A small builder of special machines supplies engine plants, one customer at a time. Those plants break the caps off forged connecting rods, and first need two opposite notches in the big-end bore. They want a twin-shuttle laser scribing gantry: the operator loads one rod while the other is scribed. Rods change from order to order, so notch positions must be taught.

The unit stands on an existing frame in a light-tight enclosure, among spatter and fine dust. The cabinet is below. Optics that spatter can reach must come out for cleaning without realignment.

The maker is a general machine shop. It has no foundry, its mills take 500 mm in one setting, and one fitter assembles each unit.

| Need | Target or limit |
|---|---|
| Volume | 40 a year |
| Works cost, without laser, cabinet and enclosure | €18,000 |
| Base, to suit the frame | 950 × 720 mm |
| Frame screws, from front edge and centreline | M6 at 21 and 42, ±312 and ±348; M8 at 525, ±207 |
| Height over the frame | 900 mm at most |
| Mass | 200 kg at most |
| First rod | bores 50.8 and 21, centres 160, ends 24 and 18 thick |
| Work on each shuttle | 3 kg |
| Time per rod | 15 s |
| Loading place to scribing place | 250 mm or more |
| Head travel, for other rods | 220 mm across, 100 mm in height |
| Focused spot | 0.08 mm at most |
| Laser | single-mode fibre, 1064 nm, 6 mm cable, bend radius 100 mm or more |
| Air | 6 bar, dry, oil-free |

**Design reasoning**

**Getting a beam onto the wall of a bore**

The beam pushes on nothing, so the loads are weight, acceleration and mistakes. The difficult part is access: the notches lie inside a 50.8 bore, 24 deep, on opposite sides.

A scanner above the rod would need nothing in the bore, but its air jet would stand outside, far from the cut. Turning the rod under a fixed nozzle needs a rotary axis on both shuttles. I choose one slim tube that goes down the bore, with a mirror at its foot and a nozzle at its side, and turn it half a turn between notches.

The tube is 22.7 in diameter. The mirror sends the beam 30° below level. A level beam would leave 26 mm of tube and screw heads below the nozzle tip; the dip cuts that to 12, so less has to pass under the rod. The nozzle's edge runs 1.1 mm from the wall.

A 220 mm lens with a 6 mm beam gives 4 × 0.001064 × 220 / (π × 6) = 0.05 mm for a perfect beam. From lens to wall I have 189 down and 29 out, 218 in all. An eccentric slides the tube up to 2 mm either way for focus. Two fine screws tilt the collimator to centre the beam in the 1 mm orifice.

**Where the rods lie**

At the bottom of a cut the tube's foot is 7 mm below the top of the fixture plate. Over a slide that would leave 5 mm above the carriage, too little to catch spatter or for an overrun of the lift. So each carriage has a wing that reaches inward, and the rod lies beside its slide with the big end beyond the carriage. A slot under the bore lets the tube through, and an aluminium cup closes it and catches spatter.

The slides are 315 apart but the rods only 96, so the cross move is short. The 86 wide plates pass with 10 mm between them. The price is an overhang: fixture and work, about 5 kg, sit 109.5 from the slide's middle. Over rails 87 apart that is a couple of 49 × 109.5 / 87 = 62 N, little for 15 mm profile rails.

Two hardened O1 half-rings centre the big end, with a 14 mm gap for the 9 mm nozzle holder. A diamond pin sets the small end's direction and leaves the centre distance free. With no cutting force I need no clamps.

**One slide, built four times**

For 300 mm/s, linear motors would be quick and clean, but four of them would take too much of €18,000. Ball screws of 16 mm do it: 10 mm lead at 1,800 rev/min on the shuttles, 5 mm lead at 2,400 rev/min for 200 mm/s on the lift.

All four slides share one layout: a milled 6061 channel, two rails against datum lips, and the screw between them. Length, width, carriage, guide blocks and motor change with the axis, but bearing blocks, nut brackets and sensor dogs repeat. The longest body is 472, inside the mill's 500. The 950 base is not, so it is drilled in several settings, and its dowel holes are reamed together with the shuttles and column.

A shuttle's 0.32 N m gives 0.32 × 2π × 0.9 / 0.01 = 181 N. Its load of under 8 kg needs 24 N at 3 m/s². The lift gives 724 N for a head of about 5 kg, 4 kg allowed on it and a carriage of under 2 kg, or 108 N. Its 1.3 N m brake holds that easily, since 108 N asks for 0.09 N m. Each drive is limited to 700 N, and two 5 mm dowels under each bearing block carry it at 700 / (2 × 19.6) = 18 MPa.

The cross axis has a 400 W servo standing on a 2:1 right-angle gearbox. It moves about 20 kg, which needs 60 N at 3 m/s², and has 1,360 N before the limit. An in-line motor would also end inside the base. Neither force nor length demands this gearbox, so it is my first saving if the cost runs over.

**Holding the head up**

With no foundry, the column is welded: two 60 × 60 × 6 posts, a top tube, a foot and two ribs. Its foot and pads are milled after welding, because welding moves them. Sideways, 60 N at the head, 272 in front of the posts, twists the pair by 60 × 272 × 321 / (80,000 × 1,940,000) = 0.000034, or 0.009 mm at the head. Bending adds 0.003, and foot and joints some more.

The cross slide is bolted to a ground 20 mm plate that hangs on two dowels while its screws are started. Head and lift put roughly 20 N m on the cross carriage; over rails 120 apart that is about 85 N on each block.

Mass settles the base. At 11.5 mm finished it weighs 62 kg. A 20 mm plate would add 46 kg and take the 170 kg estimate past 200.

**Air, seals and the window**

Air enters under a protective window and runs down the hollow spindle to the nozzle, so it cools and clears the mirror too. At 6 bar it pushes the 16 × 24 shaft seal with 0.6 × π/4 × (24² − 16²) = 151 N, and a circlip backs the seal. Spindle and tube are stainless because they are never oiled.

The window sits in a drawer that pulls out at the front after two screws. Lens and collimator stay put, so cleaning it needs no realignment. The mirror is nearer the spatter. Its plug comes out below after three small screws, and a dowel turns it back to its place.

The swivel's 20-to-60 tooth belt gives about 0.9 N m. Its motor sits in the head with its drive built in, which saves a power and an encoder cable through both chains.

**Lines down to the cabinet**

Fibre, air and one control cable leave the top of the head. They pass through an upright chain arch, across a shelf, through a second chain behind the column, and down a welded sheet duct. The 900 mm height lets the arch stand upright. Both chains stop at a radius of about 100. The lift's and cross axis' cables end at sockets on the duct. Power, encoder and sensor sockets differ, so no plug fits the wrong kind. Lift and cross plugs of one kind can still be swapped, and must be given coding or marks.

**Building and servicing it**

The fitter builds each slide on the bench, but for its carriage and cover, then dowels both shuttles to the base, bolts down the column and the duct, and adds cross slide, lift and head. The head is built upward from its floor and the box lowered over it. Chains and lines follow; the wired connector plate and a split grommet close the duct. Guide blocks are greased through the slides' open sides.

**Check against the brief**

- Base and frame screws: met, 950 × 720 with the given pattern.
- Height: met, about 800 of 900 with the lift at its upper buffer.
- Mass: met on the 170 kg estimate, against 200; to be weighed.
- Work, 3 kg: met on thrust and guides.
- First rod: met by the locators. Other rods need their own fixture; notch positions are taught.
- Time: moves and two 27 mm cuts at 45 mm/s take about 5.5 s. Within 15 s the cuts could slow to about 5 mm/s. Cutting speed is to be tested.
- Loading distance: met, 292 mm against 250.
- Head travel: met by each stroke taken alone, 250 across and 120 in height between limit sensors, against 220 and 100. The lowest 32 can be used only between the slides. Over them 88 is left, which is short and stays open: the buyer must say whether other rods need the full height there. If so, the slides must move further apart.
- Spot: 0.05 calculated; to be tested with the real beam.
- Fibre bend: missed. The chains hold about 100, but on the shelf, where the fibre lies still, the post and chain mouth leave only 50. Before release the shelf must be laid out anew, so that the fibre turns at 100 or more there too; the model still has the shelf that leaves only 50.
- Air at 6 bar: seals and fittings are chosen for it; leakage is to be tested.
- Cleaning without realignment: met for the window by its drawer; for the mirror, how well the dowel brings it back is to be tested.
- Cost and volume: not costed. Parts and hours have yet to be priced against €18,000, and the hours set against 40 units a year. Ball screws, the shared slide layout, the welded column and parts without moulds serve it.

Two weak spots remain. The head has no breakaway mount. A side load of 350 N at the nozzle puts 350 × 145 / 21 = 2,400 N on the lower spindle bearing, about its static limit, while a slide can push 700 N. A touch sensor must stop the axes first, and that needs testing. Behind it the head must get a breakaway mount that lets go below 350 N. And the slides' sides stay open, so only wipers keep dust from blocks and nuts. Either bellows must close the sides, or the wipers' life in this dust must be worked out with their maker.

design.py (build123d, millimetres) builds the pieces and their assembly, and ends with product, the parts list, where each made piece names the folder of its shop programs. Part 1 of 4:

FILE: design.py
"""Twin-shuttle laser scribing gantry for connecting rods. x runs along the shuttles toward the column."""
import math
from collections import defaultdict, namedtuple
from itertools import accumulate

from build123d import *


# ---------------------------------------------------------------- sizes

# Metric screws: pitch, clearance hole, counterbore, and the heads of ISO 4762 and ISO 7380
PITCH = {2: 0.4, 3: 0.5, 4: 0.7, 5: 0.8, 6: 1, 8: 1.25, 12: 1.5}
CLEAR = {2: 2.4, 3: 3.4, 4: 4.5, 5: 5.5, 6: 6.6, 8: 9}
SINK_D = {3: 6, 4: 8, 5: 10, 6: 11, 8: 15}
SINK = {m: m + 0.4 for m in SINK_D}
CAP_HEAD = {2: 3.8, 3: 5.5, 4: 7, 5: 8.5, 6: 10, 8: 13}
BUTTON_HEAD = {3: (5.7, 1.65), 4: (7.6, 2.2), 5: (9.5, 2.75), 6: (10.5, 3.3)}
HEX_KEY = {2: 1.5, 3: 2.5, 4: 3, 5: 4, 6: 5, 8: 6}
LEAD_IN = 0.5
DOWEL, CAP_DOWEL, BASE_DOWEL, DOWEL_SUNK = 6, 5, 8, 6.5
SLIP, DOWEL_POSITION, BEAM_DOWEL_POSITION = 0.03, 0.025, 0.035  # the oversize of holes that go over a pair of dowels, and their zones

# Base plate: 12 mm plate, ground on both faces
BASE_L, BASE_W, DECK = 950, 720, 11.5
STAND_X, STAND_Y, STAND_MID = (21, 42), (312, 348), (525, 207)
SHUTTLE_X, SHUTTLE_Y = 8, 157.5
SOCKET_X, SOCKET_Y = (375, 410), 42  # each shuttle's part sensor and slide sensors
ENTRY_Y, ENTRY_D, MOTOR_CABLE = {1: 190, -1: -92}, 20, 7  # where the shuttle motors' cables go down to the cabinet
EARTH_AT, EARTH_REACH, GLAND_H = (820, 260), 65, 20
CLIP_REACH, CLIP_W = 9, 9

# Panel sockets, M12 and M8 to IEC 61076-2: no plug fits a socket of another kind
Socket = namedtuple("Socket", "name thread pitch flange collar poles row")
POWER, ENCODER, SENSORS = Socket("Power socket", 16, 1.5, 20, 12, 6, 80), Socket("Encoder socket", 16, 1.5, 20, 12, 8, 50), Socket("Sensor socket", 10, 0.75, 13, 8, 5, 22)
SOCKET_THREAD, SOCKET_FLANGE, ANGLED_PLUG = 11, 3, (10, 21, 23)  # the plug's diameter, and the height and reach of its arm

# The part sensors' small energy chains, between the shuttles
MICRO_CHAIN, MICRO_CHAIN_Y, MICRO_FIXED_X, MICRO_MOVING_X = (9, 8), 12, 340, 30
MICRO_BRACKET_L, MICRO_WALL, MICRO_SCREWS = 22, 1.5, (-18, -10)

# The four slides. x runs from the idle end to the motor, z up from the mounting face.
Servo = namedtuple("Servo", "square length flange pilot circle screw shaft shaft_length corner leads")
SERVO_40 = Servo(40, 107, 5, 30, 46, 4, 8, 25, 7, (45, 80))  # 40 mm servo face: pilot 30, M4 on 46
SERVO_60 = Servo(60, 132, 7, 50, 70, 5, 14, 30, 12, (30, 104))  # 60 mm servo face: pilot 50, M5 on 70
LIFT_SERVO = SERVO_60._replace(length=124, leads=(32, 100))
SWIVEL_SERVO = SERVO_40._replace(length=92, leads=(66,))  # with its drive built in
PLUG_FROM, PLUG_TO, PLUG_W = 75, 96, (9, 12)  # the power plug and the encoder plug differ in size
SERVO_SEAMS, SERVO_CAP_SCREW, OUTLET = (0.5, 0.85), (4, 1), (7, 12, 10)  # the seams lie at these shares of the length
Block = namedtuple("Block", "length steel holes")
LONG_BLOCK, SHORT_BLOCK = Block(57, 40, (-13, 13)), Block(40, 23, (0,))
Slide = namedtuple("Slide", "name length width riser carriage stroke block lead nut_length nut_at servo mounts dowels")
SHUTTLE = Slide("Shuttle", 502, 122, 5, 150, 300, LONG_BLOCK, 10, 57, -22, SERVO_40, (57, 150, 352, 445), (111, 391))
CROSS = Slide("Cross", 452, 155, 0, 150, 250, LONG_BLOCK, 10, 57, -22, SERVO_60, (76, 196, 376), (136, 316))
LIFT = Slide("Lift", 320, 122, 0, 96, 120, SHORT_BLOCK, 5, 50, -50, LIFT_SERVO, (60, 145, 220), (115, 190))
FLOOR, SEAT, AXIS, UNDER, CAP_H = 9, 27, 30, 51, 62.5  # channel floor, rail seat, screw, carriage, caps; each plus the riser
CHANNEL, LIP = 51, 3.5
CAP_T, IDLE_CAP_T, CAP_CORNER = 15, 12, 2.5
CAP_SCREW_IN, CAP_SCREW_Z, CAP_DOWEL_Y = 9, 13, 36
COVER_T, COVER_GAP, COVER_SCREW_X, COVER_SCREW_IN = 3, 0.5, 5, 14
COVER_FOLD = CAP_T - IDLE_CAP_T - COVER_GAP
RAIL_W, RAIL_H, RAIL_IN, RAIL_PITCH, RAIL_SINK = 15, 12.5, 17.5, 60, 5.3  # profile rail 15, low series
BLOCK_W, BLOCK_GAP, BLOCK_HOLES, SEAL_T = 34, 4.5, 13, 3
NIPPLE_D, NIPPLE_Z, LUBRICATOR_L = 4, 18, 6  # DIN 3405 on each guide block, an oil store on each ball nut
CARRIAGE_T, WING_H = 10, 16
SCREW_D, JOURNAL, JOURNAL_L, DRIVE_END, DRIVE_L, TAIL, TAIL_L = 16, 12, 36, 10, 15, 10, 11  # ends for BK12 and BF12
SHOULDER = 88  # from the motor's face
NUT_D, NUT_FLANGE, NUT_FLAT, NUT_FLANGE_T, NUT_CIRCLE = 28, 48, 40, 10, 38  # DIN 69051 nut
BRACKET_L, BRACKET_W, BRACKET_SCREWS = 30, 49, (9, 20)
NUT_FLOAT, IDLE_CAP_LIFT = 0.5, 0.5  # room to set the nut and the idle cap in line with the screw
FIXED_BEARING, FLOATING_BEARING, SPINDLE_BEARING = (12, 28, 8), (10, 26, 8), (20, 32, 7)  # 7001, 6000, 6804
PAIR_L = 2 * FIXED_BEARING[2]
HOUSING_LIP, HOUSING_L, HOUSING_TOP, HOUSING_MOUTH = 10, PAIR_L - 0.4, 19, 23  # the pair stands proud for its retainer
HOUSING_SCREW_X, HOUSING_SCREW_Y, HOUSING_SINK, HOUSING_DOWELS = (-5, 10), 20, 8, (-3, 10)
RETAINER, RETAINER_T, RETAINER_SCREWS, SPACER_L, LOCK_NUT_L = 36, 6, 13, 7, 8
COUPLING_D, COUPLING_L, HUB_L, CLAMP_AT = 30, 35, 11, (11, 4, 5)
BUFFER_L, BUFFER_POST, OVERTRAVEL = 6, 20, 5  # the buffers stand beyond the limit sensors, and may give 4 before metal meets
MOUNT_Y, BACK_MOUNT_Y = 19, 34
SENSOR, SENSOR_SCREWS, SENSOR_Z = (28, 18, 18), 9, 19
DOG, DOG_SCREWS, LIFT_HOME = (20, 8, 18), 5.5, 34  # the lift's home lies this far under its upper limit
SENSOR_RAIL, SENSOR_RAIL_Z, SENSOR_RAIL_SCREWS = (394, 10, 25), 18.5, (-181, 0, 181)
GUARD, GUARD_X, GUARD_Y, GUARD_SCREWS = (94, 8, 12), 25, 66, 22
CROSS_WING, SADDLE_SCREWS, SADDLE_DOWELS = 98, (68, 89), 40
LIFT_WING, EAR_SCREWS = 82, (33, 76)
LEFT_AT, RIGHT_AT, CROSS_AT, LIFT_AT = 291, 335, 183, 233  # where the carriages stand

# Fixtures, from the middle of the carriage and the rod's centre line
ROD_Y = 48
FIXTURE_X, FIXTURE_W, FIXTURE_T, FIXTURE_R = (-77, 148), 86, 12, 10
FIXTURE_SCREW_X, FIXTURE_SCREW_Y, FIXTURE_DOWELS = (-19, 45), 28, (-66, 30)
BIG_END_X, ROD_CENTRES, BIG_BORE, SMALL_BORE, BIG_T, SMALL_T = 105, 160, 50.8, 21, 24, 18
LOCATOR_D, LOCATOR_BORE, LOCATOR_GAP, LOCATOR_SUNK, ROD_LIFT, LOCATOR_LIP = 68, 40, 14, 2, 6, 4
LOCATOR_CIRCLE, PIN_SHANK, PIN_COLLAR, ROOT = 60, 10, 26, 0.5
PIN_DIAMOND, PIN_LAND = 14, 4  # the pin's length along the rod, and the width of its two lands
PART_SENSOR, PART_SENSOR_R, PART_SENSOR_GAP, SENSOR_NUT = (5, 0.5, 25), 29.5, 0.5, (7, 2.5)  # under the big end's face
TIP_SLOT, CUP_WALL, CUP_DEPTH, CUP_WELL = (54, 32), 2, 25.5, (27, 34)  # room for the tip down to the lift's buffer
CUP_FLANGE, CUP_EAR, CUP_SCREWS = 3, 14, (25, 8)

# Column
POST, POST_WALL, POST_R, POST_X, POST_Y = 60, 6, 8, 778, 63
FOOT_X, FOOT_W, FOOT_T = (-107, 36), 250, 13.5  # from the posts' middle; 15 mm plate, faced after welding
FOOT_SCREW_X, FOOT_SCREW_Y, FOOT_DOWELS = (-86, 1), (-110, 0, 110), (-52, 45)
RIB_T, RIB_Y, RIB_TOE, RIB_H, RIB_TIP = 10, 81, 71, 178, 10
CROSS_Z, CROSS_END, BEAM_H, BEAM_T = 310, -207, 192, 19.5  # 20 mm plate, ground on both faces
BEAM_SCREW_Z, BEAM_SCREW_PITCH = 84.5, 95
BEAM_PAD_T, BEAM_PAD_H, LOW_PAD_L, BEAM_DOWELS, BEAM_DOWEL_SUNK = 5, 30, 170, (142.5, 78), 10
TUBE_CAP_T = 3
TUBE_CLIP_Y, TUBE_CLIP_Z = -180, (6, -14)  # for the cross servo's cables
BEAM_X, BEAM_Y = POST_X - POST / 2 - BEAM_PAD_T - BEAM_T, CROSS_END + CROSS.length / 2
POST_Z, TUBE_Z = DECK + FOOT_T, CROSS_Z + BEAM_H / 2 - POST / 2
POST_L, TUBE_L = TUBE_Z - POST / 2 - POST_Z, CROSS.length - 2 * TUBE_CAP_T
GEARBOX, GEARBOX_REACH, GEARBOX_RISE, GEAR_RATIO = 66, 111, 98, 2
ADAPTER_H, ADAPTER_FLANGE, ADAPTER_CIRCLE, ADAPTER_RELIEF, ADAPTER_FLUTE = 27, 14, 82, 18, (11, 24)

# Saddle and shelf, from the saddle's rear face and the lift's middle
SADDLE_L, SADDLE_W, SADDLE_T, LIFT_Z = 312, 156, 12, 159
SHELF_L, SHELF_T, SHELF_Z, SHELF_NOTCH = 232, 8, 432, (154, 20)
GUSSET, GUSSET_TIP, GUSSET_Y, GUSSET_FEET, GUSSET_SCREWS = (110, 10, 38), 9, 69, (25, 70), (10, 28)
CHAIN_POST, CHAIN_POST_WALL, CHAIN_POST_BAR, BRACKET_HOLES, LINE_SLOT = (30, 54, 101), 6, (6, 12), 15, (22, 14)

# Energy chains: each joint's bend as it lies, from the fixed end. Their stops keep the fibre at a radius of 100.
Chain = namedtuple("Chain", "name width height pitch most bends first last lying opened")
LIFT_CHAIN = Chain("Lift chain", 50, 28, 27, 15.5, (0,) * 4 + (12,) * 15, 19, 37, 1, (15, 16))
CROSS_CHAIN = Chain("Cross chain", 70, 32, 33, 19, (0,) * 4 + (4, 6, 9, 12, 14, 16, 16, 15, 13, 13, 14, 15, 16, 17), 26, 26, 4, ())
CHAIN_CHEEK, CHAIN_LID, CHAIN_PIN, CHAIN_PLAY, CHAIN_BACK = 3, 3, 8, 0.2, 3
CROSS_CHAIN_X, CROSS_CHAIN_Y, CHAIN_FOOT_SCREWS = 852, 26, (19, 24)
TRAY_T, TRAY_Y, TRAY_W, TRAY_H, TRAY_FIXING = 4, (-102, 87), 84, 36, 163.5

# Cable duct
DUCT_Y, DUCT_W, DUCT_D, DUCT_T, DUCT_R, DUCT_RISE = -249, 82, 78, 2, 100, 47
DUCT_FLANGE, DUCT_FLANGE_R, DUCT_SCREWS = (120, 114, 3), 10, (51, 48)
PANEL, PANEL_AT, PANEL_OPENING, PANEL_PITCH, PANEL_SCREWS = (68, 92, 6), (4, 53), (52, 78), 32, (30, 40)  # on its rear cheek
DUCT_OUTLET, DUCT_GROMMET_T, DUCT_UPPER_ROW = (40, 20), 6, 20
DUCT_MIDDLE, DUCT_BEND_Z = DUCT_R + DUCT_D / 2, DECK + DUCT_FLANGE[2] + DUCT_RISE

# The gantry's lines: diameter, lane in the lift chain, lane in the cross chain and the duct, and socket
Lead = namedtuple("Lead", "d arch lane socket")
FIBRE, CONTROL, AIR = HEAD_LEADS = Lead(6, 0, 25, None), Lead(6.5, -7, 16, None), Lead(6, 7, 7, None)
LIFT_LEADS = Lead(4, None, -22, SENSORS), Lead(8, None, -3, POWER), Lead(5, None, -13, ENCODER)
CROSS_LEADS = Lead(4, None, -20, SENSORS), Lead(MOTOR_CABLE, None, 6, POWER), Lead(MOTOR_CABLE, None, -7, ENCODER)
FIBRE_BEND = 50  # where it lies still on the shelf

# Head, from the beam's axis at the underside of the box
BOX_X, BOX_W, BOX_H, BOX_CHAMFER, LID_T, SPIGOT = (-38, 61), 86, 160, 5.5, 6, 4
ROOM_X, ROOM_W, ROOM_R, BAY_W = (-32, 44), 74, (30, 12), 48
BOX_SCREWS = [(x, y) for x in (-26, 50) for y in (-31, 31)]
BACK_T, EAR_H, EAR_Z, BACK_SCREW_Y, BACK_SCREW_Z = 10, 92, 82, 31, (30, 130)
WINDOW_Z, TRAY_FRONT, TRAY_SCREWS, DRAWER, DRAWER_END = 52, (62, 22, 6), 24, (28, 9), 14
DRAWER_KEY, WINDOW_SEAT, WINDOW_RING = (15, 3), 5.2, (22, 0.75, 3)
RING_THREAD, RING_HOLE, RING_HOLES = 3.6, 1.2, 9.3  # for a pin spanner
SHOE_SEAT, SHOE_NOSE, SHOE_BORE, SHOE_T, SHOE_LIP, SHOE_SEAL = 18, 15.5, 12, 1.2, 1, 1.15
OPTIC_D, OPTIC_T, OPTIC_SEAT, APERTURE = 20, 2, 5.6, 15
BEAM_TUBE, BEAM_TUBE_FLANGE, BEAM_SEAL = (12, 10), 2, (15.3, 2.8)
OPTICS_X, OPTICS_W, OPTICS_TOP, TUNNEL = (-21, 15), 66, 70, (46, 32)
OPTICS_FEET, OPTICS_DOWELS = [(x, y) for x in (-10, 4) for y in (-29, 29)], [(-3, -29), (-3, 29)]
GAS_Y, GAS_Z, CLAMP, CLAMP_SCREWS = 27, 44.5, (38, 24, 2), 15
BOARD_X, BOARD_Y, BOARD_T, BOARD_R, BOARD_HOLE, BOARD_LIFT = (-22, 13), (-30, 22), 1.6, 6, 13, 20
BOARD_SCREWS, BOARD_PLUGS = [(-16, -17), (-16, 17), (6, -25)], [(-5, -25), (-18, 0), (8, -14)]
BELT_TEETH, SPINDLE_TEETH, MOTOR_TEETH, BELT_PITCH, BELT_CENTRES, BELT_Z = 79, 60, 20, 2, 36.77, 26.5
BRIDGE, BRIDGE_TUNNEL, BRIDGE_FEET = (40, 46, 36), (32, 24), (12, 19.5)
HOME_SENSOR, HOME_SENSOR_X, HOME_SENSOR_SCREWS, HOME_SPACER = (8, 20, 7), -24.5, 7, 4.5  # its face is set 0.5 from the flag
PICKUP_AT, PICKUP_LEAD = (30, -31.5), (21, -30)
COLLAR_D, COLLAR_H, COLLAR_SPIGOT, COLLAR_CIRCLE, COLLAR_SEAM = 51, 19, 37, 44.5, (50.4, -10, 0.5)
COLLAR_BORE, WAVE_WASHER, WAVE_HIGH, WAVE_FREE = 26, (31.6, 26.4, 0.4), 1.6, 3  # 50 N at its fitted height
BARREL_D, BARREL_Z, BARREL_FLAT, SOCKET_TOP = 36, (-76, -20), 17.4, -23.5
PULLEY_SEAT, PULLEY_FLAT, NECK, NECK_Z, NECK_SEAL = 18, (8.5, 6), 16, (31, 44), (24, 7)
SEAL_CLIP, SEAL_CLIP_GROOVE, SEAL_CLIP_EDGE, SEAL_PLAY = (25, 1.2), (26.2, 1.3), 1.8, 0.2  # DIN 472
SPINDLE_BORE, SPINDLE_SHOULDER = 9, 23.5
TUBE_D, TUBE_Z_RANGE, TUBE_BORE, TUBE_SPIGOT, TUBE_SEAL_Z = 23, (-146, -26), 8, (13, 9.5), -19.5
PAD, PAD_Z, FOCUS_Z, FOCUS_THROW, ECCENTRIC = (8, 13, 3), (-29.5, -62), -45, 2, (12, 6)
PAD_SINK = 2.24 * 3  # ISO 10642 M3
MIRROR_Z, MIRROR_D, MIRROR_L, MIRROR_CAP, MIRROR_CIRCLE, BEAM_DIP = -125, 10, 28, (22, 3), 17, 30
MIRROR_SEAL_Z, MIRROR = 6, (7, 2)
NOZZLE_SEAT, HOLDER, NOZZLE, ORIFICE = 11.5, (9, 9), (7, 7), 1
NOZZLE_CONE = [(NOZZLE[0], 2.5), (ORIFICE + 0.8, NOZZLE[1])]
NOZZLE_FLATS, HOLDER_FLATS, HOLDER_FLATS_L = 6, 8, 4  # for two spanners
STUB_D, STUB_PITCH, STUB_L, STUB_RELIEF, NOZZLE_BORE = 4, 0.5, 5.6, 1.6, (1.6, 3)
TOWER, TOWER_FOOT, TOWER_TOP = (44, 51, 109), (48, 73, 9), (48, 68, 8)
TOWER_SCREWS = (15, 19)
TOWER_FOOT_SCREWS = [(x, y) for x in (-10, 18) for y in (-31, 31)]
STRIP, STRIP_SCREW_Y, STRIP_SCREW_Z = (108, 22, 1.5), 6.5, (-50, 0, 50)
COLLIMATOR, RECEIVER, RECEIVER_HOLE = (30, 117.5), (13, 16, 158), 20  # the fibre's receiver: neck, bayonet ring, end of its boot
ADJUSTER, ADJUSTER_Y, ADJUSTER_Z, ADJUSTER_BALL, ADJUSTER_PLAY = (5, 0.5, 5.5), 8, 95, 3, 0.5
PLUNGER, PLUNGER_PIN, PLUNGER_Z = (8, 22), 3.5, 65  # under the adjusters, so that it also seats the collimator's nose
TOWER_CHAMFER, TOWER_CHAIN_SCREWS, CHAIN_FLANGE_T = 2.5, 30, 4
AIR_AT, CONTROL_AT = (33, 25), (33, -25)
BULKHEAD, BULKHEAD_NUT, AIR_COUPLING, HEAD_PLUG = (12, 1, 5), (14, 3), (-20, 14), (-19, 36)  # thread, and the ends from the lid's top

UP, DOWN, REAR, FRONT, LEFT, RIGHT = (0, 0, 1), (0, 0, -1), (1, 0, 0), (-1, 0, 0), (0, 1, 0), (0, -1, 0)
ON, BELOW = (Align.CENTER, Align.CENTER, Align.MIN), (Align.CENTER, Align.CENTER, Align.MAX)
CUT = Mode.SUBTRACT


# ---------------------------------------------------------------- features

def both(size, middle=0):
    return middle - size, middle + size


def spots(way, xs=0, ys=0, zs=0):
    """A grid of places on a face that looks along way."""
    xs, ys, zs = (v if isinstance(v, (tuple, list)) else [v] for v in (xs, ys, zs))
    return [Location(Plane((x, y, z), z_dir=way)) for x in xs for y in ys for z in zs]


def at_points(way, points, z):
    return [spot for x, y in points for spot in spots(way, x, y, z)]


def circle_of(diameter, place=Location(), count=4, start=45):
    return [place * Rot(0, 0, start + 360 * k / count) * Pos(diameter / 2, 0, 0) for k in range(count)]


def frame(origin, x_dir, z_dir):
    return Location(Plane(origin, x_dir=x_dir, z_dir=z_dir))


def slab(xs, ys, zs, mode=Mode.ADD):
    with Locations((min(xs), min(ys), min(zs))):
        Box(*(abs(b - a) for a, b in (xs, ys, zs)), align=Align.MIN, mode=mode)


def disc(d, zs, mode=Mode.ADD):
    with Locations((0, 0, min(zs))):
        Cylinder(d / 2, abs(zs[1] - zs[0]), align=ON, mode=mode)


def turned(outline):
    """Revolves an outline of (diameter, z) about z."""
    revolve(Face(Wire.make_polygon([(d / 2, 0, z) for d, z in outline])), Axis.Z)


def drilled(d, depth, places):
    with Locations(*places):
        Cylinder(d / 2, depth, align=BELOW, mode=CUT)


def tapped(m, depth, places):
    """A blind thread, with its core hole two pitches deeper."""
    drilled(m, depth, places)
    drilled(round(m - PITCH[m], 1), depth + 2 * PITCH[m], places)


def countersunk(d, mouth, places):
    with Locations(*places):
        Cone(d / 2, mouth / 2, (mouth - d) / 2, align=BELOW, mode=CUT)


def bored(d, depth, places):
    """An H7 seat with its lead-in."""
    drilled(d, depth, places)
    countersunk(d, d + 2 * LEAD_IN, places)


def reamed(d, depth, places):
    """A blind H7 hole, drilled 1 deeper."""
    bored(d, depth, places)
    drilled(d - 0.2, depth + 1, places)


def counterbored(m, thickness, places, deeper=0):
    drilled(CLEAR[m], thickness, places)
    drilled(SINK_D[m], SINK[m] + deeper, places)


def slotted(length, width, depth, places):
    with BuildSketch(mode=Mode.PRIVATE) as slot:
        SlotOverall(length, width)
    for place in places:
        extrude(place * slot.sketch, amount=-depth, mode=CUT)


# ---------------------------------------------------------------- base, column and duct

def shuttle_home(side):
    """side: 1 for the left shuttle, -1 for the right."""
    return Pos(SHUTTLE_X, side * SHUTTLE_Y, DECK)


def motor_entries(side):
    return spots(UP, [SHUTTLE_X + SHUTTLE.length + lead for lead in SHUTTLE.servo.leads], ENTRY_Y[side], DECK)


def duct_outlet():  # where the head's three lines go down to the cabinet
    return Pos(CROSS_CHAIN_X + CONTROL.lane, DUCT_Y + PANEL_AT[0], DECK)


def make_base_plate():
    with BuildPart() as plate:
        slab((0, BASE_L), both(BASE_W / 2), (0, DECK))
        for side in (1, -1):
            drilled(CLEAR[6], DECK, spots(UP, STAND_X, [side * y for y in STAND_Y], DECK))
            drilled(CLEAR[8], DECK, spots(UP, STAND_MID[0], side * STAND_MID[1], DECK))
            drilled(6, DECK, [shuttle_home(side) * p for p in spots(UP, SHUTTLE.mounts, both(MOUNT_Y))])
            bored(BASE_DOWEL, DOWEL_SUNK, [shuttle_home(side) * p for p in spots(UP, SHUTTLE.dowels)])
        drilled(SENSORS.thread, DECK, spots(UP, SOCKET_X, both(SOCKET_Y), DECK))
        drilled(ENTRY_D, DECK, motor_entries(1) + motor_entries(-1))
        drilled(3, DECK, spots(UP, [MICRO_FIXED_X + x for x in MICRO_SCREWS], both(MICRO_CHAIN_Y), DECK))
        drilled(6, DECK, spots(UP, *EARTH_AT, DECK))
        drilled(12, DECK, spots(UP, EARTH_AT[0] + EARTH_REACH, EARTH_AT[1], DECK))
        column, duct = Pos(POST_X, 0, DECK), Pos(CROSS_CHAIN_X, DUCT_Y, DECK)
        drilled(8, DECK, [column * p for p in spots(UP, FOOT_SCREW_X, FOOT_SCREW_Y)])
        bored(BASE_DOWEL, DOWEL_SUNK, [column * p for p in spots(UP, FOOT_DOWELS[0], both(FOOT_DOWELS[1]))])
        drilled(5, DECK, [duct * p for p in spots(UP, *map(both, DUCT_SCREWS))])
        slotted(*DUCT_OUTLET, DECK, [duct_outlet()])
    return plate.part


def make_column_foot():
    with BuildPart() as foot:
        slab(FOOT_X, both(FOOT_W / 2), (0, FOOT_T))
        chamfer(foot.edges().filter_by(Axis.Z), 4)
        counterbored(BASE_DOWEL, FOOT_T, spots(UP, FOOT_SCREW_X, FOOT_SCREW_Y, FOOT_T))
        bored(BASE_DOWEL, FOOT_T, spots(UP, FOOT_DOWELS[0], both(FOOT_DOWELS[1]), FOOT_T))
    return foot.part


def tube_section():
    with BuildSketch() as section:
        RectangleRounded(POST, POST, POST_R)
        RectangleRounded(POST - 2 * POST_WALL, POST - 2 * POST_WALL, POST_R - POST_WALL, mode=CUT)
    return section.sketch


def chain_span(chain, way=math.sin):
    """From a chain's fixed pivot to its moving one: across its runs, or with cos along them."""
    return sum(chain.pitch * way(math.radians(angle)) for angle in accumulate(chain.bends))


TRAY_Z = SHELF_Z - chain_span(CROSS_CHAIN)
TRAY_SCREW_Z = POST_Z + TRAY_FIXING - TRAY_Z
BEAM_TOP_SCREWS = [k * BEAM_SCREW_PITCH for k in range(-2, 3)]
BEAM_LOW_SCREWS = both(POST / 4)


def make_column_post():
    with BuildPart() as post:
        extrude(tube_section(), amount=POST_L)
        drilled(6, POST_WALL, spots(FRONT, -POST / 2, BEAM_LOW_SCREWS, CROSS_Z - BEAM_SCREW_Z - POST_Z))
        drilled(5, POST_WALL, spots(REAR, POST / 2, BEAM_LOW_SCREWS, TRAY_FIXING))
    return post.part


def tube_dowels():
    return spots(FRONT, -POST / 2, both(BEAM_DOWELS[0]), CROSS_Z + BEAM_DOWELS[1] - TUBE_Z)


def make_top_tube():
    with BuildPart() as tube:
        extrude(Plane.XZ * tube_section(), amount=TUBE_L / 2, both=True)
        drilled(6, POST_WALL, spots(FRONT, -POST / 2, BEAM_TOP_SCREWS, CROSS_Z + BEAM_SCREW_Z - TUBE_Z))
        drilled(BASE_DOWEL, POST_WALL, tube_dowels())
        drilled(4, POST_WALL, spots(REAR, POST / 2, TUBE_CLIP_Y - BEAM_Y, TUBE_CLIP_Z))
    return tube.part


def make_tube_cap():
    with BuildPart() as cap:
        with BuildSketch():
            RectangleRounded(POST, POST, POST_R)
        extrude(amount=TUBE_CAP_T)
    return cap.part


def make_column_rib():
    with BuildPart() as rib:
        with BuildSketch():  # the inner corner is clipped to clear the post's weld
            Polygon((-RIB_TOE, 0), (-RIB_TIP, 0), (0, RIB_TIP), (0, RIB_H), (-RIB_TIP, RIB_H), align=None)
        extrude(amount=RIB_T)
    return rib.part


def beam_screws(z):
    """In the cross slide's frame: a row into the top tube, and two into each post."""
    middle = CROSS.length / 2
    posts = [middle + BEAM_Y + y + k for y in both(POST_Y) for k in BEAM_LOW_SCREWS]
    return spots(UP, [middle + k for k in BEAM_TOP_SCREWS], BEAM_SCREW_Z, z) + spots(UP, posts, -BEAM_SCREW_Z, z)


def beam_dowels(way):
    return spots(way, both(BEAM_DOWELS[0], CROSS.length / 2), BEAM_DOWELS[1], -BEAM_T)


def beam_pad(xs, side):
    """Lies behind the beam plate's upper or lower edge. Both pads are milled in one plane once the column is welded."""
    with BuildPart() as pad:
        slab(xs, (side * BEAM_H / 2, side * (BEAM_H / 2 - BEAM_PAD_H)), (-BEAM_T - BEAM_PAD_T, -BEAM_T))
        drilled(6, BEAM_PAD_T, beam_screws(-BEAM_T))
    return pad.part


def make_top_pad():
    with BuildPart() as pad:
        add(beam_pad(both(TUBE_L / 2, CROSS.length / 2), 1))
        bored(BASE_DOWEL, BEAM_PAD_T, beam_dowels(UP))
    return pad.part


def make_lower_pad():
    return beam_pad(both(LOW_PAD_L / 2, CROSS.length / 2 + BEAM_Y), -1)


def make_beam_plate():
    with BuildPart() as plate:
        slab((0, CROSS.length), both(BEAM_H / 2), (-BEAM_T, 0))
        counterbored(6, BEAM_T, beam_screws(0))
        counterbored(6, BEAM_T, spots(DOWN, CROSS.mounts, both(BACK_MOUNT_Y), -BEAM_T))
        reamed(DOWEL + SLIP, 8, spots(UP, CROSS.dowels, BACK_MOUNT_Y))
        reamed(BASE_DOWEL + SLIP, BEAM_DOWEL_SUNK + 1, beam_dowels(DOWN))
    return plate.part


CHAIN_START_Y = CROSS_END + CROSS.length - CROSS_AT + CROSS_CHAIN_Y - chain_span(CROSS_CHAIN, math.cos)
TRAY_SCREW_Y = [y + k for y in both(POST_Y) for k in BEAM_LOW_SCREWS]
TRAY_CHAIN_SCREWS = [(x, CHAIN_START_Y - CHAIN_FOOT_SCREWS[0]) for x in both(CHAIN_FOOT_SCREWS[1], CROSS_CHAIN_X - POST_X - POST / 2)]


def make_chain_tray():  # carries the cross chain's lower run behind the posts
    with BuildPart() as tray:
        with BuildSketch(Plane.XZ.offset(-TRAY_Y[1])) as section:
            Polygon((0, -TRAY_T), (TRAY_W, -TRAY_T), (TRAY_W, 0), (TRAY_T, 0), (TRAY_T, TRAY_H), (0, TRAY_H), align=None)
            fillet(section.vertices().sort_by_distance((0, -TRAY_T, 0))[0], 2 * TRAY_T)
            fillet(section.vertices().sort_by_distance((TRAY_T, 0, 0))[0], TRAY_T)
        extrude(amount=TRAY_Y[1] - TRAY_Y[0])
        drilled(CLEAR[5], TRAY_T, spots(REAR, TRAY_T, TRAY_SCREW_Y, TRAY_SCREW_Z))
        drilled(4, TRAY_T, at_points(UP, TRAY_CHAIN_SCREWS, 0))
    return tray.part


def make_duct_flange():
    with BuildPart() as flange:
        with BuildSketch():
            RectangleRounded(*DUCT_FLANGE[:2], DUCT_FLANGE_R)
            Rectangle(DUCT_W - 2 * DUCT_T, DUCT_D - 2 * DUCT_T, mode=CUT)
        extrude(amount=DUCT_FLANGE[2])
        drilled(CLEAR[5], DUCT_FLANGE[2], spots(UP, *map(both, DUCT_SCREWS), DUCT_FLANGE[2]))
    return flange.part


def elbow(inner, outer, thickness):
    """A quarter ring about z, on a straight leg."""
    with BuildPart() as wall:
        with BuildSketch():
            Circle(outer)
            Circle(inner, mode=CUT)
            Rectangle(outer, outer, align=Align.MIN, mode=Mode.INTERSECT)
            with Locations((inner, -DUCT_RISE)):
                Rectangle(outer - inner, DUCT_RISE, align=Align.MIN)
        extrude(amount=thickness)
    return wall.part


def make_duct_front_cheek():
    return elbow(DUCT_R, DUCT_R + DUCT_D, DUCT_T)


def make_duct_rear_cheek():
    with BuildPart() as cheek:
        add(make_duct_front_cheek())
        panel = Pos(DUCT_MIDDLE - PANEL_AT[0], DECK + PANEL_AT[1] - DUCT_BEND_Z, DUCT_T)
        with BuildSketch(Plane(panel)):  # behind the connector plate
            RectangleRounded(*PANEL_OPENING, 5)
        extrude(amount=-DUCT_T, mode=CUT)
        drilled(3, DUCT_T, [panel * p for p in spots(UP, *map(both, PANEL_SCREWS))])
    return cheek.part


def make_duct_inner_skin():
    return elbow(DUCT_R, DUCT_R + DUCT_T, DUCT_W - 2 * DUCT_T)


def make_duct_outer_skin():
    return elbow(DUCT_R + DUCT_D - DUCT_T, DUCT_R + DUCT_D, DUCT_W - 2 * DUCT_T)


def panel_sockets(socket):
    """The cross axis' socket and the lift's."""
    return spots(UP, both(PANEL_PITCH / 2), socket.row - PANEL_AT[1], PANEL[2])


def make_connector_plate():  # it is wired outside the duct, and its sockets face the rear
    with BuildPart() as plate:
        with BuildSketch():
            RectangleRounded(*PANEL[:2], 3)
        extrude(amount=PANEL[2])
        drilled(CLEAR[3], PANEL[2], spots(UP, *map(both, PANEL_SCREWS), PANEL[2]))
        for socket in (POWER, ENCODER, SENSORS):
            drilled(socket.thread, PANEL[2], panel_sockets(socket))
    return plate.part


# ---------------------------------------------------------------- slides

def rail_length(s):
    return s.length - 2 * CAP_T - 2


def rail_holes(s):
    """Along the rail, from its middle."""
    count = int((rail_length(s) - 12) // RAIL_PITCH) + 1
    return [(k - (count - 1) / 2) * RAIL_PITCH for k in range(count)]


def rail_lines(s):
    return both(s.width / 2 - RAIL_IN)


def block_points(s):
    return [(x, y) for x in both((s.carriage - s.block.length) / 2) for y in rail_lines(s)]


def block_screws(s):
    return [(x + dx, y + dy) for x, y in block_points(s) for dx in s.block.holes for dy in both(BLOCK_HOLES)]


def travel_ends(s):
    """Where the carriage meets its buffers."""
    far = s.length - CAP_T - BUFFER_L - s.carriage / 2
    return far - s.stroke - 2 * OVERTRAVEL, far


def stroke_ends(s):
    near, far = travel_ends(s)
    return near + OVERTRAVEL, far - OVERTRAVEL


def sensor_stations(s):
    """Idle-end limit, home, motor-end limit. The dog's edge reaches a limit's middle at the end of the stroke."""
    near, far = stroke_ends(s)
    last = far + DOG[0] / 2
    return near - DOG[0] / 2, last - LIFT_HOME if s is LIFT else (near + far) / 2, last


def sensor_screws(s):
    return [x + k for x in sensor_stations(s) for k in both(SENSOR_SCREWS)]


def housing_screws(s):
    return [s.length - SHOULDER + x for x in HOUSING_SCREW_X]


def housing_holes(s, turn=Location()):
    """Four threads and two dowel holes in the channel's floor, for the bearing block."""
    floor = FLOOR + s.riser
    drilled(4, floor, [turn * p for p in spots(UP, housing_screws(s), both(HOUSING_SCREW_Y), floor)])
    reamed(CAP_DOWEL, 6, [turn * p for p in housing_dowels(s)])


def housing_dowels(s):
    return spots(UP, s.length - SHOULDER + HOUSING_DOWELS[0], both(HOUSING_DOWELS[1]), FLOOR + s.riser)


def cap_dowels(way, x=0):
    return spots(way, x, both(CAP_DOWEL_Y), CAP_SCREW_Z)


def end_for_end(s):
    return Pos(s.length, 0, 0) * Rot(0, 0, 180)


def slide_body(s):
    """The channel that carries the rails, each against a datum lip."""
    ends, seat = (CAP_T, s.length - CAP_T), SEAT + s.riser
    with BuildPart() as body:
        slab(ends, both(s.width / 2), (0, seat + LIP))
        slab(ends, both(rail_lines(s)[1] + RAIL_W / 2), (seat, seat + LIP), CUT)
        slab(ends, both(CHANNEL / 2), (FLOOR + s.riser, seat), CUT)
        tapped(4, 10.5, spots(UP, [s.length / 2 + x for x in rail_holes(s)], rail_lines(s), seat))
        housing_holes(s)
        for way, x in zip((FRONT, REAR), ends):
            tapped(6, 16.5, spots(way, x, both(s.width / 2 - CAP_SCREW_IN), CAP_SCREW_Z))
        bored(CAP_DOWEL, 6, cap_dowels(REAR, ends[1]))
    return body.part


def make_shuttle_body():
    """Turned end for end, the right shuttle's body is the left one's."""
    s, floor = SHUTTLE, FLOOR + SHUTTLE.riser
    with BuildPart() as body:
        add(slide_body(s))
        housing_holes(s, end_for_end(s))
        bored(CAP_DOWEL, 6, cap_dowels(FRONT, CAP_T))
        counterbored(6, floor, spots(UP, s.mounts, both(MOUNT_Y), floor))
        bored(BASE_DOWEL, floor, spots(DOWN, s.dowels))
        tapped(4, 8, spots(LEFT, [s.length / 2 + x for x in SENSOR_RAIL_SCREWS], s.width / 2, SENSOR_RAIL_Z))
    return body.part


def hung_body(s, side):
    """A body that is screwed on from behind, with its sensors on one flank."""
    with BuildPart() as body:
        add(slide_body(s))
        tapped(6, 13.5, spots(DOWN, s.mounts, both(BACK_MOUNT_Y)))
        reamed(DOWEL, 9, spots(DOWN, s.dowels, BACK_MOUNT_Y))
        tapped(3, 8, spots((0, side, 0), sensor_screws(s), side * s.width / 2, SENSOR_Z))
    return body.part


def make_cross_body():
    return hung_body(CROSS, -1)


def make_lift_body():
    return hung_body(LIFT, 1)


def end_cap(s, thickness, foot=0):
    """x = 0 lies on the body's end, and +x points away from it."""
    top = CAP_H + s.riser
    with BuildPart() as cap:
        slab((0, thickness), both(s.width / 2), (foot, top))
        chamfer(cap.edges().filter_by(Axis.X).group_by(Axis.Z)[-1], CAP_CORNER)
        counterbored(6, thickness, spots(REAR, thickness, both(s.width / 2 - CAP_SCREW_IN), CAP_SCREW_Z))
        tapped(4, 7.5, spots(FRONT, 0, 0, UNDER + s.riser + CARRIAGE_T / 2))
        tapped(3, 8, spots(UP, COVER_SCREW_X, both(s.width / 2 - COVER_SCREW_IN), top))
    return cap.part


def idle_cap(s):
    with BuildPart() as cap:
        add(end_cap(s, IDLE_CAP_T, IDLE_CAP_LIFT))
        with BuildSketch(Plane.XZ):  # room for the cover's bend
            with Locations((IDLE_CAP_T, CAP_H + s.riser)):
                RegularPolygon(COVER_T - COVER_GAP, 4)
        extrude(amount=s.width, both=True, mode=CUT)
        centre = spots(FRONT, 0, 0, AXIS + s.riser)
        bored(FLOATING_BEARING[1], FLOATING_BEARING[2] + 0.3, centre)  # the screw may grow by 0.3
        drilled(FLOATING_BEARING[1] - 4, IDLE_CAP_T, centre)
    return cap.part


def motor_cap(s):
    with BuildPart() as cap:
        add(end_cap(s, CAP_T))
        reamed(CAP_DOWEL + SLIP, 6.5, cap_dowels(FRONT))
        centre = spots(REAR, CAP_T, 0, AXIS + s.riser)
        bored(s.servo.pilot, 3.5, centre)
        drilled(20, CAP_T, centre)
        drilled(s.servo.screw, CAP_T, circle_of(s.servo.circle, centre[0]))
    return cap.part


def make_shuttle_idle_cap():
    return idle_cap(SHUTTLE)


def make_cross_idle_cap():
    return idle_cap(CROSS)


def make_lift_idle_cap():
    return idle_cap(LIFT)


def make_shuttle_motor_cap():
    return motor_cap(SHUTTLE)


def make_cross_motor_cap():
    return motor_cap(CROSS)


def make_lift_motor_cap():
    return motor_cap(LIFT)


def cover_screws(s):
    return [(x, y) for x in (CAP_T - COVER_SCREW_X, s.length - CAP_T + COVER_SCREW_X) for y in both(s.width / 2 - COVER_SCREW_IN)]


def cover(s):
    """Lies on the caps at z = 0, and is folded down over the idle end."""
    drop, front = CAP_H + s.riser - COVER_GAP, COVER_FOLD - COVER_T
    with BuildPart() as sheet:
        with BuildSketch(Plane.XZ) as section:
            Polygon((front, -drop), (COVER_FOLD, -drop), (COVER_FOLD, 0), (s.length, 0), (s.length, COVER_T), (front, COVER_T), align=None)
            fillet(section.vertices().sort_by_distance((front, COVER_T, 0))[0], 2 * COVER_T)
            fillet(section.vertices().sort_by_distance((COVER_FOLD, 0, 0))[0], COVER_T)
        extrude(amount=s.width / 2 - CAP_CORNER, both=True)
        drilled(CLEAR[3], COVER_T, at_points(UP, cover_screws(s), COVER_T))
    return sheet.part


def make_shuttle_cover():
    return cover(SHUTTLE)


def make_cross_cover():
    return cover(CROSS)


def make_lift_cover():
    return cover(LIFT)


def bracket_screws(s):
    return [(x, y) for x in both(BRACKET_SCREWS[0], s.nut_at - BRACKET_L / 2) for y in both(BRACKET_SCREWS[1])]


def bracket_dowels(s):
    return spots(UP, s.nut_at - BRACKET_L / 2, both(BRACKET_SCREWS[1]), CARRIAGE_T)


def sensor_face(s):
    return s.width / 2 + (SENSOR_RAIL[1] if s is SHUTTLE else 0)


def dog_screws(s, side):
    return [(x, side * (sensor_face(s) + SENSOR[1] / 2)) for x in both(DOG_SCREWS)]


def make_right_carriage():
    """Its inner wing reaches under the fixture."""
    s, ends, rod = SHUTTLE, both(SHUTTLE.carriage / 2), SHUTTLE_Y - ROD_Y
    with BuildPart() as carriage:
        slab(ends, (-GUARD_Y - GUARD[1] / 2, rod + FIXTURE_W / 2 - 2.5), (0, CARRIAGE_T))
        counterbored(4, CARRIAGE_T, at_points(UP, block_screws(s) + bracket_screws(s) + dog_screws(s, 1), CARRIAGE_T))
        counterbored(3, CARRIAGE_T, spots(UP, both(GUARD_SCREWS, GUARD_X), -GUARD_Y, CARRIAGE_T))
        drilled(6, CARRIAGE_T, spots(UP, FIXTURE_SCREW_X, both(FIXTURE_SCREW_Y, rod), CARRIAGE_T))
        reamed(BASE_DOWEL, DOWEL_SUNK, spots(UP, FIXTURE_DOWELS[0], both(FIXTURE_DOWELS[1], rod), CARRIAGE_T))
        bored(CAP_DOWEL + SLIP, CARRIAGE_T, bracket_dowels(s))
        drilled(3, CARRIAGE_T, spots(UP, [MICRO_MOVING_X + x for x in MICRO_SCREWS], SHUTTLE_Y - MICRO_CHAIN_Y, CARRIAGE_T))
        drilled(14, CARRIAGE_T, spots(UP, ends[1], rod, CARRIAGE_T))  # a notch for the part sensor
    return carriage.part


def make_left_carriage():
    with BuildPart() as carriage:
        add(make_right_carriage())
        mirror(about=Plane.XZ, mode=Mode.REPLACE)
    return carriage.part


def winged_carriage(s, wing, side):
    """Passes under the cover; its two wings stand above it."""
    with BuildPart() as carriage:
        slab(both(s.carriage / 2), both(wing), (0, WING_H))
        slab(both(s.carriage / 2), both(s.width / 2 + 1), (CARRIAGE_T, WING_H), CUT)
        slab((s.nut_at - BRACKET_L, 0), both(CHANNEL / 2 + 1), (0, CARRIAGE_T))
        counterbored(4, CARRIAGE_T, at_points(UP, block_screws(s) + bracket_screws(s), CARRIAGE_T))
        counterbored(4, WING_H, at_points(UP, dog_screws(s, side), WING_H), WING_H - CARRIAGE_T)
        bored(CAP_DOWEL + SLIP, CARRIAGE_T, bracket_dowels(s))
    return carriage.part


def cross_wing_dowels():
    return spots(UP, both(SADDLE_DOWELS), SADDLE_SCREWS[1], WING_H)


def lift_wing_dowels():
    return spots(UP, EAR_SCREWS[0] / 2, both(EAR_SCREWS[1]), WING_H)


def make_cross_carriage():
    with BuildPart() as carriage:
        add(winged_carriage(CROSS, CROSS_WING, -1))
        drilled(6, WING_H, spots(UP, *map(both, SADDLE_SCREWS), WING_H))
        reamed(DOWEL, 9, cross_wing_dowels())
    return carriage.part


def make_lift_carriage():
    with BuildPart() as carriage:
        add(winged_carriage(LIFT, LIFT_WING, 1))
        roots = carriage.edges().filter_by(Axis.Z).filter_by_position(Axis.X, *both(0.1, -LIFT.carriage / 2))
        fillet(roots.filter_by_position(Axis.Y, *both(CHANNEL / 2 + 2)).filter_by(lambda e: e.length > CARRIAGE_T - 1), 8.5)
        drilled(5, WING_H, spots(UP, *map(both, EAR_SCREWS), WING_H))
        reamed(CAP_DOWEL, 7, lift_wing_dowels())
    return carriage.part


def nut_bracket_dowels():
    return spots(UP, -BRACKET_L / 2, both(BRACKET_SCREWS[1]), UNDER - AXIS)


def make_nut_bracket():  # the nut finds its own place on the flange's face
    top = UNDER - AXIS
    with BuildPart() as bracket:
        slab((-BRACKET_L, 0), both(BRACKET_W / 2), (-NUT_FLAT / 2, top))
        bored(NUT_D + NUT_FLOAT, BRACKET_L, spots(REAR))
        tapped(5, 8, circle_of(NUT_CIRCLE, spots(REAR)[0]))
        tapped(4, 8, spots(UP, both(BRACKET_SCREWS[0], -BRACKET_L / 2), both(BRACKET_SCREWS[1]), top))
        reamed(CAP_DOWEL, 6, nut_bracket_dowels())
    return bracket.part


def bearing_block_dowels():
    return spots(DOWN, HOUSING_DOWELS[0], both(HOUSING_DOWELS[1]), FLOOR - AXIS)


def make_bearing_block():  # two dowels take the screw's thrust; it is screwed down from above
    with BuildPart() as block:
        slab((-HOUSING_LIP, HOUSING_L), both(CHANNEL / 2 - 0.2), (FLOOR - AXIS, HOUSING_TOP))
        chamfer(block.edges().filter_by(Axis.X), LEAD_IN)
        bored(FIXED_BEARING[1], HOUSING_L, spots(REAR, HOUSING_L))
        drilled(HOUSING_MOUTH, HOUSING_L + HOUSING_LIP, spots(REAR, HOUSING_L))
        tapped(3, 7.5, spots(REAR, HOUSING_L, both(RETAINER_SCREWS), both(RETAINER_SCREWS)))
        counterbored(4, HOUSING_TOP + AXIS - FLOOR, spots(UP, HOUSING_SCREW_X, both(HOUSING_SCREW_Y), HOUSING_TOP), HOUSING_SINK - SINK[4])
        reamed(CAP_DOWEL + SLIP, DOWEL_SUNK, bearing_block_dowels())
    return block.part


def make_bearing_retainer():
    with BuildPart() as plate:
        with BuildSketch():
            RectangleRounded(RETAINER, RETAINER, 3)
            Circle(HOUSING_MOUTH / 2, mode=CUT)
        extrude(amount=RETAINER_T)
        drilled(CLEAR[3], RETAINER_T, spots(UP, both(RETAINER_SCREWS), both(RETAINER_SCREWS), RETAINER_T))
    return plate.part


SPACER_OUTLINE = [(JOURNAL + 0.1, 0), (SCREW_D, 0), (SCREW_D, SPACER_L), (JOURNAL + 0.1, SPACER_L)]


def make_bearing_spacer():
    with BuildPart() as spacer:
        turned(SPACER_OUTLINE)
    return spacer.part


def make_sensor_rail():
    with BuildPart() as rail:
        Box(*SENSOR_RAIL)
        counterbored(4, SENSOR_RAIL[1], spots(LEFT, SENSOR_RAIL_SCREWS, SENSOR_RAIL[1] / 2))
        holes = sorted({way * (x - SHUTTLE.length / 2) for x in sensor_screws(SHUTTLE) for way in (1, -1)})  # for either hand
        drilled(3, SENSOR_RAIL[1], spots(LEFT, holes, SENSOR_RAIL[1] / 2, SENSOR_Z + SHUTTLE.riser - SENSOR_RAIL_Z))
    return rail.part


def make_sensor_dog():
    with BuildPart() as dog:
        Box(*DOG, align=BELOW)
        tapped(4, 7, spots(UP, both(DOG_SCREWS)))
    return dog.part


def make_guard_bar():
    """Hangs from a shuttle's outer wing, beside its guide blocks."""
    with BuildPart() as bar:
        Box(*GUARD, align=BELOW)
        drilled(3, GUARD[2], spots(UP, both(GUARD_SCREWS)))
    return bar.part


# ---------------------------------------------------------------- fixtures

PART_SENSOR_X, PART_SENSOR_Z = BIG_END_X - PART_SENSOR_R, ROD_LIFT - PART_SENSOR_GAP


def tip_slot(wall=0):
    with BuildSketch(mode=Mode.PRIVATE) as slot:
        SlotOverall(TIP_SLOT[0] + 2 * wall, TIP_SLOT[1] + 2 * wall, rotation=90)
    return slot.sketch


def make_fixture_plate():
    with BuildPart() as plate:
        slab(FIXTURE_X, both(FIXTURE_W / 2), (-FIXTURE_T, 0))
        fillet(plate.edges().filter_by(Axis.Z), FIXTURE_R)
        counterbored(6, FIXTURE_T, spots(UP, FIXTURE_SCREW_X, both(FIXTURE_SCREW_Y)))
        bored(BASE_DOWEL, FIXTURE_T, spots(UP, FIXTURE_DOWELS[0], both(FIXTURE_DOWELS[1])))
        bored(LOCATOR_D, LOCATOR_SUNK, spots(UP, BIG_END_X))
        extrude(Pos(BIG_END_X, 0, 0) * tip_slot(), amount=-FIXTURE_T, mode=CUT)  # the nozzle passes, pointing left or right
        drilled(4, FIXTURE_T, spots(UP, BIG_END_X + CUP_SCREWS[0], both(CUP_SCREWS[1])))
        counterbored(4, FIXTURE_T, circle_of(LOCATOR_CIRCLE, spots(DOWN, BIG_END_X, 0, -FIXTURE_T)[0]))
        bored(PIN_SHANK, FIXTURE_T, spots(UP, BIG_END_X - ROD_CENTRES))
        drilled(PART_SENSOR[0], FIXTURE_T, spots(UP, PART_SENSOR_X))  # M5 x 0.5
    return plate.part

def make_dross_cup():  # closes the slot from below, and is emptied through it with a vacuum cleaner
    length, width = (size + 2 * CUP_WALL for size in TIP_SLOT)
    with BuildPart() as cup:
        with BuildSketch():
            with Locations((CUP_EAR / 2, 0)):
                RectangleRounded(width + CUP_EAR, length, width / 2)
        extrude(amount=-CUP_FLANGE)
        extrude(tip_slot(CUP_WALL), amount=-CUP_DEPTH - CUP_WALL)
        disc(CUP_WELL[0] + 2 * CUP_WALL, (-CUP_WELL[1] - CUP_WALL, 0))
        extrude(tip_slot(), amount=-CUP_DEPTH, mode=CUT)
        drilled(*CUP_WELL, spots(UP))
        drilled(CLEAR[4], CUP_FLANGE, spots(UP, CUP_SCREWS[0], both(CUP_SCREWS[1])))
    return cup.part


def round_root(d, z):
    """Rounds the inside corner of a turned piece that is to be quenched."""
    fillet(edges().filter_by(GeomType.CIRCLE).sort_by_distance((d / 2, 0, z))[0], ROOT)


LOCATOR_H = LOCATOR_SUNK + ROD_LIFT
LOCATOR_OUTLINE = [(LOCATOR_BORE, 0), (LOCATOR_D - 0.04, 0), (LOCATOR_D - 0.04, LOCATOR_H), (BIG_BORE - 0.1, LOCATOR_H),
                   (BIG_BORE - 0.1, LOCATOR_H + LOCATOR_LIP - 1.5), (BIG_BORE - 3.1, LOCATOR_H + LOCATOR_LIP), (LOCATOR_BORE, LOCATOR_H + LOCATOR_LIP)]


def make_big_end_locator():
    """Two of them carry the big end and centre its bore; the nozzle runs out in the gap between them."""
    with BuildPart() as locator:
        turned(LOCATOR_OUTLINE)
        round_root(*LOCATOR_OUTLINE[3])
        drilled(4, LOCATOR_H, circle_of(LOCATOR_CIRCLE, spots(DOWN)[0]))
        drilled(PART_SENSOR[0] + 0.5, LOCATOR_H, spots(DOWN, PART_SENSOR_R))
        slab((-LOCATOR_D, LOCATOR_GAP / 2), both(LOCATOR_D), (0, LOCATOR_H + LOCATOR_LIP), CUT)
    return locator.part


PIN_REST = ROD_LIFT + (BIG_T - SMALL_T) / 2
PIN_OUTLINE = [(0, -11), (PIN_SHANK - 1, -11), (PIN_SHANK + 0.03, -10), (PIN_SHANK + 0.03, 0), (PIN_COLLAR, 0), (PIN_COLLAR, PIN_REST),
               (SMALL_BORE - 0.2, PIN_REST), (SMALL_BORE - 0.2, PIN_REST + 11), (SMALL_BORE - 6, PIN_REST + 16), (0, PIN_REST + 16)]


def pin_diamond():
    """Its four flanks run from the pin's two points through the edges of the lands."""
    point, edge = PIN_DIAMOND / 2, PIN_LAND / 2
    across = math.sqrt((PIN_OUTLINE[6][0] / 2) ** 2 - edge ** 2) * point / (point - edge)
    with BuildSketch(mode=Mode.PRIVATE) as diamond:
        Polygon((point, 0), (0, across), (-point, 0), (0, -across), align=None)
        fillet(diamond.vertices(), 1)
    return diamond.sketch


def make_small_end_pin():
    """A diamond pin: it sets the rod's direction, and leaves the distance between its bores free."""
    with BuildPart() as relief:
        disc(2 * PIN_COLLAR, (PIN_REST, PIN_OUTLINE[-1][1]))
        extrude(pin_diamond(), amount=PIN_OUTLINE[-1][1], mode=CUT)
        fillet(relief.faces().sort_by(Axis.Z)[0].inner_wires()[0].edges(), ROOT)
    with BuildPart() as pin:
        turned(PIN_OUTLINE)
        round_root(*PIN_OUTLINE[3])
        round_root(*PIN_OUTLINE[6])
        add(relief.part, mode=CUT)
    return pin.part


# ---------------------------------------------------------------- saddle and shelf

SADDLE_MID = CROSS_Z - LIFT_Z  # the cross slide's middle, up the saddle
HEAD_REACH = SADDLE_T + UNDER + WING_H + BACK_T + BOX_X[1]
CHAIN_POST_X = chain_span(LIFT_CHAIN) - HEAD_REACH
SADDLE_X = BEAM_X - UNDER - WING_H
SHELF_CHAIN_SCREWS = [(x, CROSS_CHAIN_Y - CHAIN_FOOT_SCREWS[0]) for x in both(CHAIN_FOOT_SCREWS[1], CROSS_CHAIN_X - SADDLE_X)]


def saddle_screws():
    return spots(UP, both(SADDLE_SCREWS[1], SADDLE_MID), both(SADDLE_SCREWS[0]))


def saddle_dowels():
    return spots(DOWN, SADDLE_MID + SADDLE_SCREWS[1], both(SADDLE_DOWELS), -SADDLE_T)


def gusset_screws():
    return spots(UP, [SHELF_Z - LIFT_Z + z for z in GUSSET_SCREWS], both(GUSSET_Y))


def make_saddle():
    """In the lift's frame."""
    with BuildPart() as saddle:
        slab((0, SADDLE_L), both(SADDLE_W / 2), (-SADDLE_T, 0))
        counterbored(6, SADDLE_T, saddle_screws())
        counterbored(5, SADDLE_T, gusset_screws())
        reamed(DOWEL + SLIP, 8, spots(UP, LIFT.dowels, BACK_MOUNT_Y))
        counterbored(6, SADDLE_T, spots(DOWN, LIFT.mounts, both(BACK_MOUNT_Y), -SADDLE_T))
        reamed(DOWEL + SLIP, 7.5, saddle_dowels())
    return saddle.part


def make_shelf():
    with BuildPart() as shelf:
        slab((0, SHELF_L), both(SADDLE_W / 2), (-SHELF_T, 0))
        slab((SHELF_NOTCH[0], SHELF_L), (SHELF_NOTCH[1], SADDLE_W), (-SHELF_T, 0), CUT)  # the cross chain rolls down here
        fillet(shelf.edges().filter_by(Axis.Z).filter_by_position(Axis.X, 1, SHELF_L), 4)
        drilled(CLEAR[5], SHELF_T, spots(UP, GUSSET_FEET, both(GUSSET_Y)) + spots(UP, both(8, CHAIN_POST_X)))
        drilled(4, SHELF_T, at_points(UP, SHELF_CHAIN_SCREWS, 0))
    return shelf.part


def make_gusset():
    length, thickness, height = GUSSET
    with BuildPart() as gusset:
        with BuildSketch(Plane.XZ):
            Polygon((0, 0), (length, 0), (length, GUSSET_TIP), (0, height), align=None)
        extrude(amount=thickness / 2, both=True)
        tapped(5, 11, spots(FRONT, 0, 0, GUSSET_SCREWS))
        tapped(5, 10, spots(DOWN, GUSSET_FEET))
    return gusset.part


def make_chain_post():
    """A frame that carries the lift chain; the lines leave by its window."""
    depth, width, height = CHAIN_POST
    with BuildPart() as post:
        Box(*CHAIN_POST, align=ON)
        with BuildSketch(Plane.YZ):
            with Locations((0, CHAIN_POST_BAR[0])):
                RectangleRounded(width - 2 * CHAIN_POST_WALL, height - sum(CHAIN_POST_BAR), 7.5, align=(Align.CENTER, Align.MIN))
        extrude(amount=depth, both=True, mode=CUT)
        slotted(*LINE_SLOT, CHAIN_POST_BAR[1], [frame((0, 0, height), LEFT, UP)])
        tapped(4, 8.5, spots(UP, 0, both(BRACKET_HOLES), height))
        drilled(5, CHAIN_POST_BAR[0], spots(DOWN, both(8)))
    return post.part


# ---------------------------------------------------------------- head

HEAD_FLOOR = LID_T + SPIGOT
RELIEF_D, RELIEFS = 7, [(ROOM_X[1] + 1, y) for y in both(BAY_W / 2 + 1)]  # in the spigot's inside corners


def box_outline():
    with BuildSketch() as outline:
        with Locations((sum(BOX_X) / 2, 0)):
            Rectangle(BOX_X[1] - BOX_X[0], BOX_W)
        chamfer(outline.vertices(), BOX_CHAMFER)
    return outline.sketch


def room_outline(play=0):
    """The room in the box, with the motor's bay open to the rear."""
    with BuildSketch() as room:
        with Locations((sum(ROOM_X) / 2, 0)):
            Rectangle(ROOM_X[1] - ROOM_X[0] - 2 * play, ROOM_W - 2 * play)
        fillet(room.vertices().group_by(Axis.X)[0], ROOM_R[0] - play)
        fillet(room.vertices().group_by(Axis.X)[-1], ROOM_R[1] - play)
        Rectangle(BOX_X[1] - play, BAY_W - 2 * play, align=(Align.MIN, Align.CENTER))
    return room.sketch


def end_plate():
    """Floor or lid: bevelled outside at z = 0, with a spigot that enters the box."""
    with BuildPart() as plate:
        extrude(box_outline(), amount=LID_T)
        chamfer(plate.edges().group_by(Axis.Z)[0], BOX_CHAMFER)
        extrude(Pos(0, 0, LID_T) * room_outline(0.1), amount=SPIGOT)
        drilled(RELIEF_D, SPIGOT, at_points(UP, RELIEFS, HEAD_FLOOR))
    return plate.part


def bridge_feet():
    return [(x, y) for x in both(BRIDGE_FEET[0], BELT_CENTRES) for y in both(BRIDGE_FEET[1])]


def make_head_floor():
    with BuildPart() as floor:
        add(end_plate())
        bored(COLLAR_SPIGOT, HEAD_FLOOR, spots(DOWN))
        counterbored(3, HEAD_FLOOR, circle_of(COLLAR_CIRCLE, Pos(0, 0, HEAD_FLOOR)))
        counterbored(3, LID_T, at_points(DOWN, BOX_SCREWS, 0))
        counterbored(3, HEAD_FLOOR, at_points(DOWN, OPTICS_FEET, 0))
        tension = [frame((x, y, 0), REAR, DOWN) for x, y in bridge_feet()]  # the motor slides to tighten the belt
        slotted(CLEAR[3] + 3, CLEAR[3], HEAD_FLOOR, tension)
        slotted(SINK_D[3] + 3.5, SINK_D[3] + 0.5, SINK[3], tension)
        drilled(3, HEAD_FLOOR, spots(UP, HOME_SENSOR_X, both(HOME_SENSOR_SCREWS), HEAD_FLOOR))
        reamed(3, 4, at_points(UP, OPTICS_DOWELS, HEAD_FLOOR))
        tapped(3, 6.5, spots(DOWN, *PICKUP_AT))
        drilled(3.5, HEAD_FLOOR, spots(DOWN, *PICKUP_LEAD))
    return floor.part


def make_head_lid():
    """Its top lies at z = 0."""
    with BuildPart() as lid:
        add(end_plate())
        mirror(about=Plane.XY, mode=Mode.REPLACE)
        counterbored(3, LID_T, at_points(UP, BOX_SCREWS, 0))
        bored(*BEAM_SEAL, spots(UP))
        drilled(BEAM_TUBE[0] + 0.6, HEAD_FLOOR, spots(UP))
        tapped(4, 7, at_points(UP, TOWER_FOOT_SCREWS, 0))
        drilled(BULKHEAD[0] + 0.2, HEAD_FLOOR, at_points(UP, (AIR_AT, CONTROL_AT), 0))
    return lid.part


DRAWER_SLOT, DRAWER_LEAD_IN = (sum(DRAWER) + 0.4, DRAWER[1] + 0.2), 1
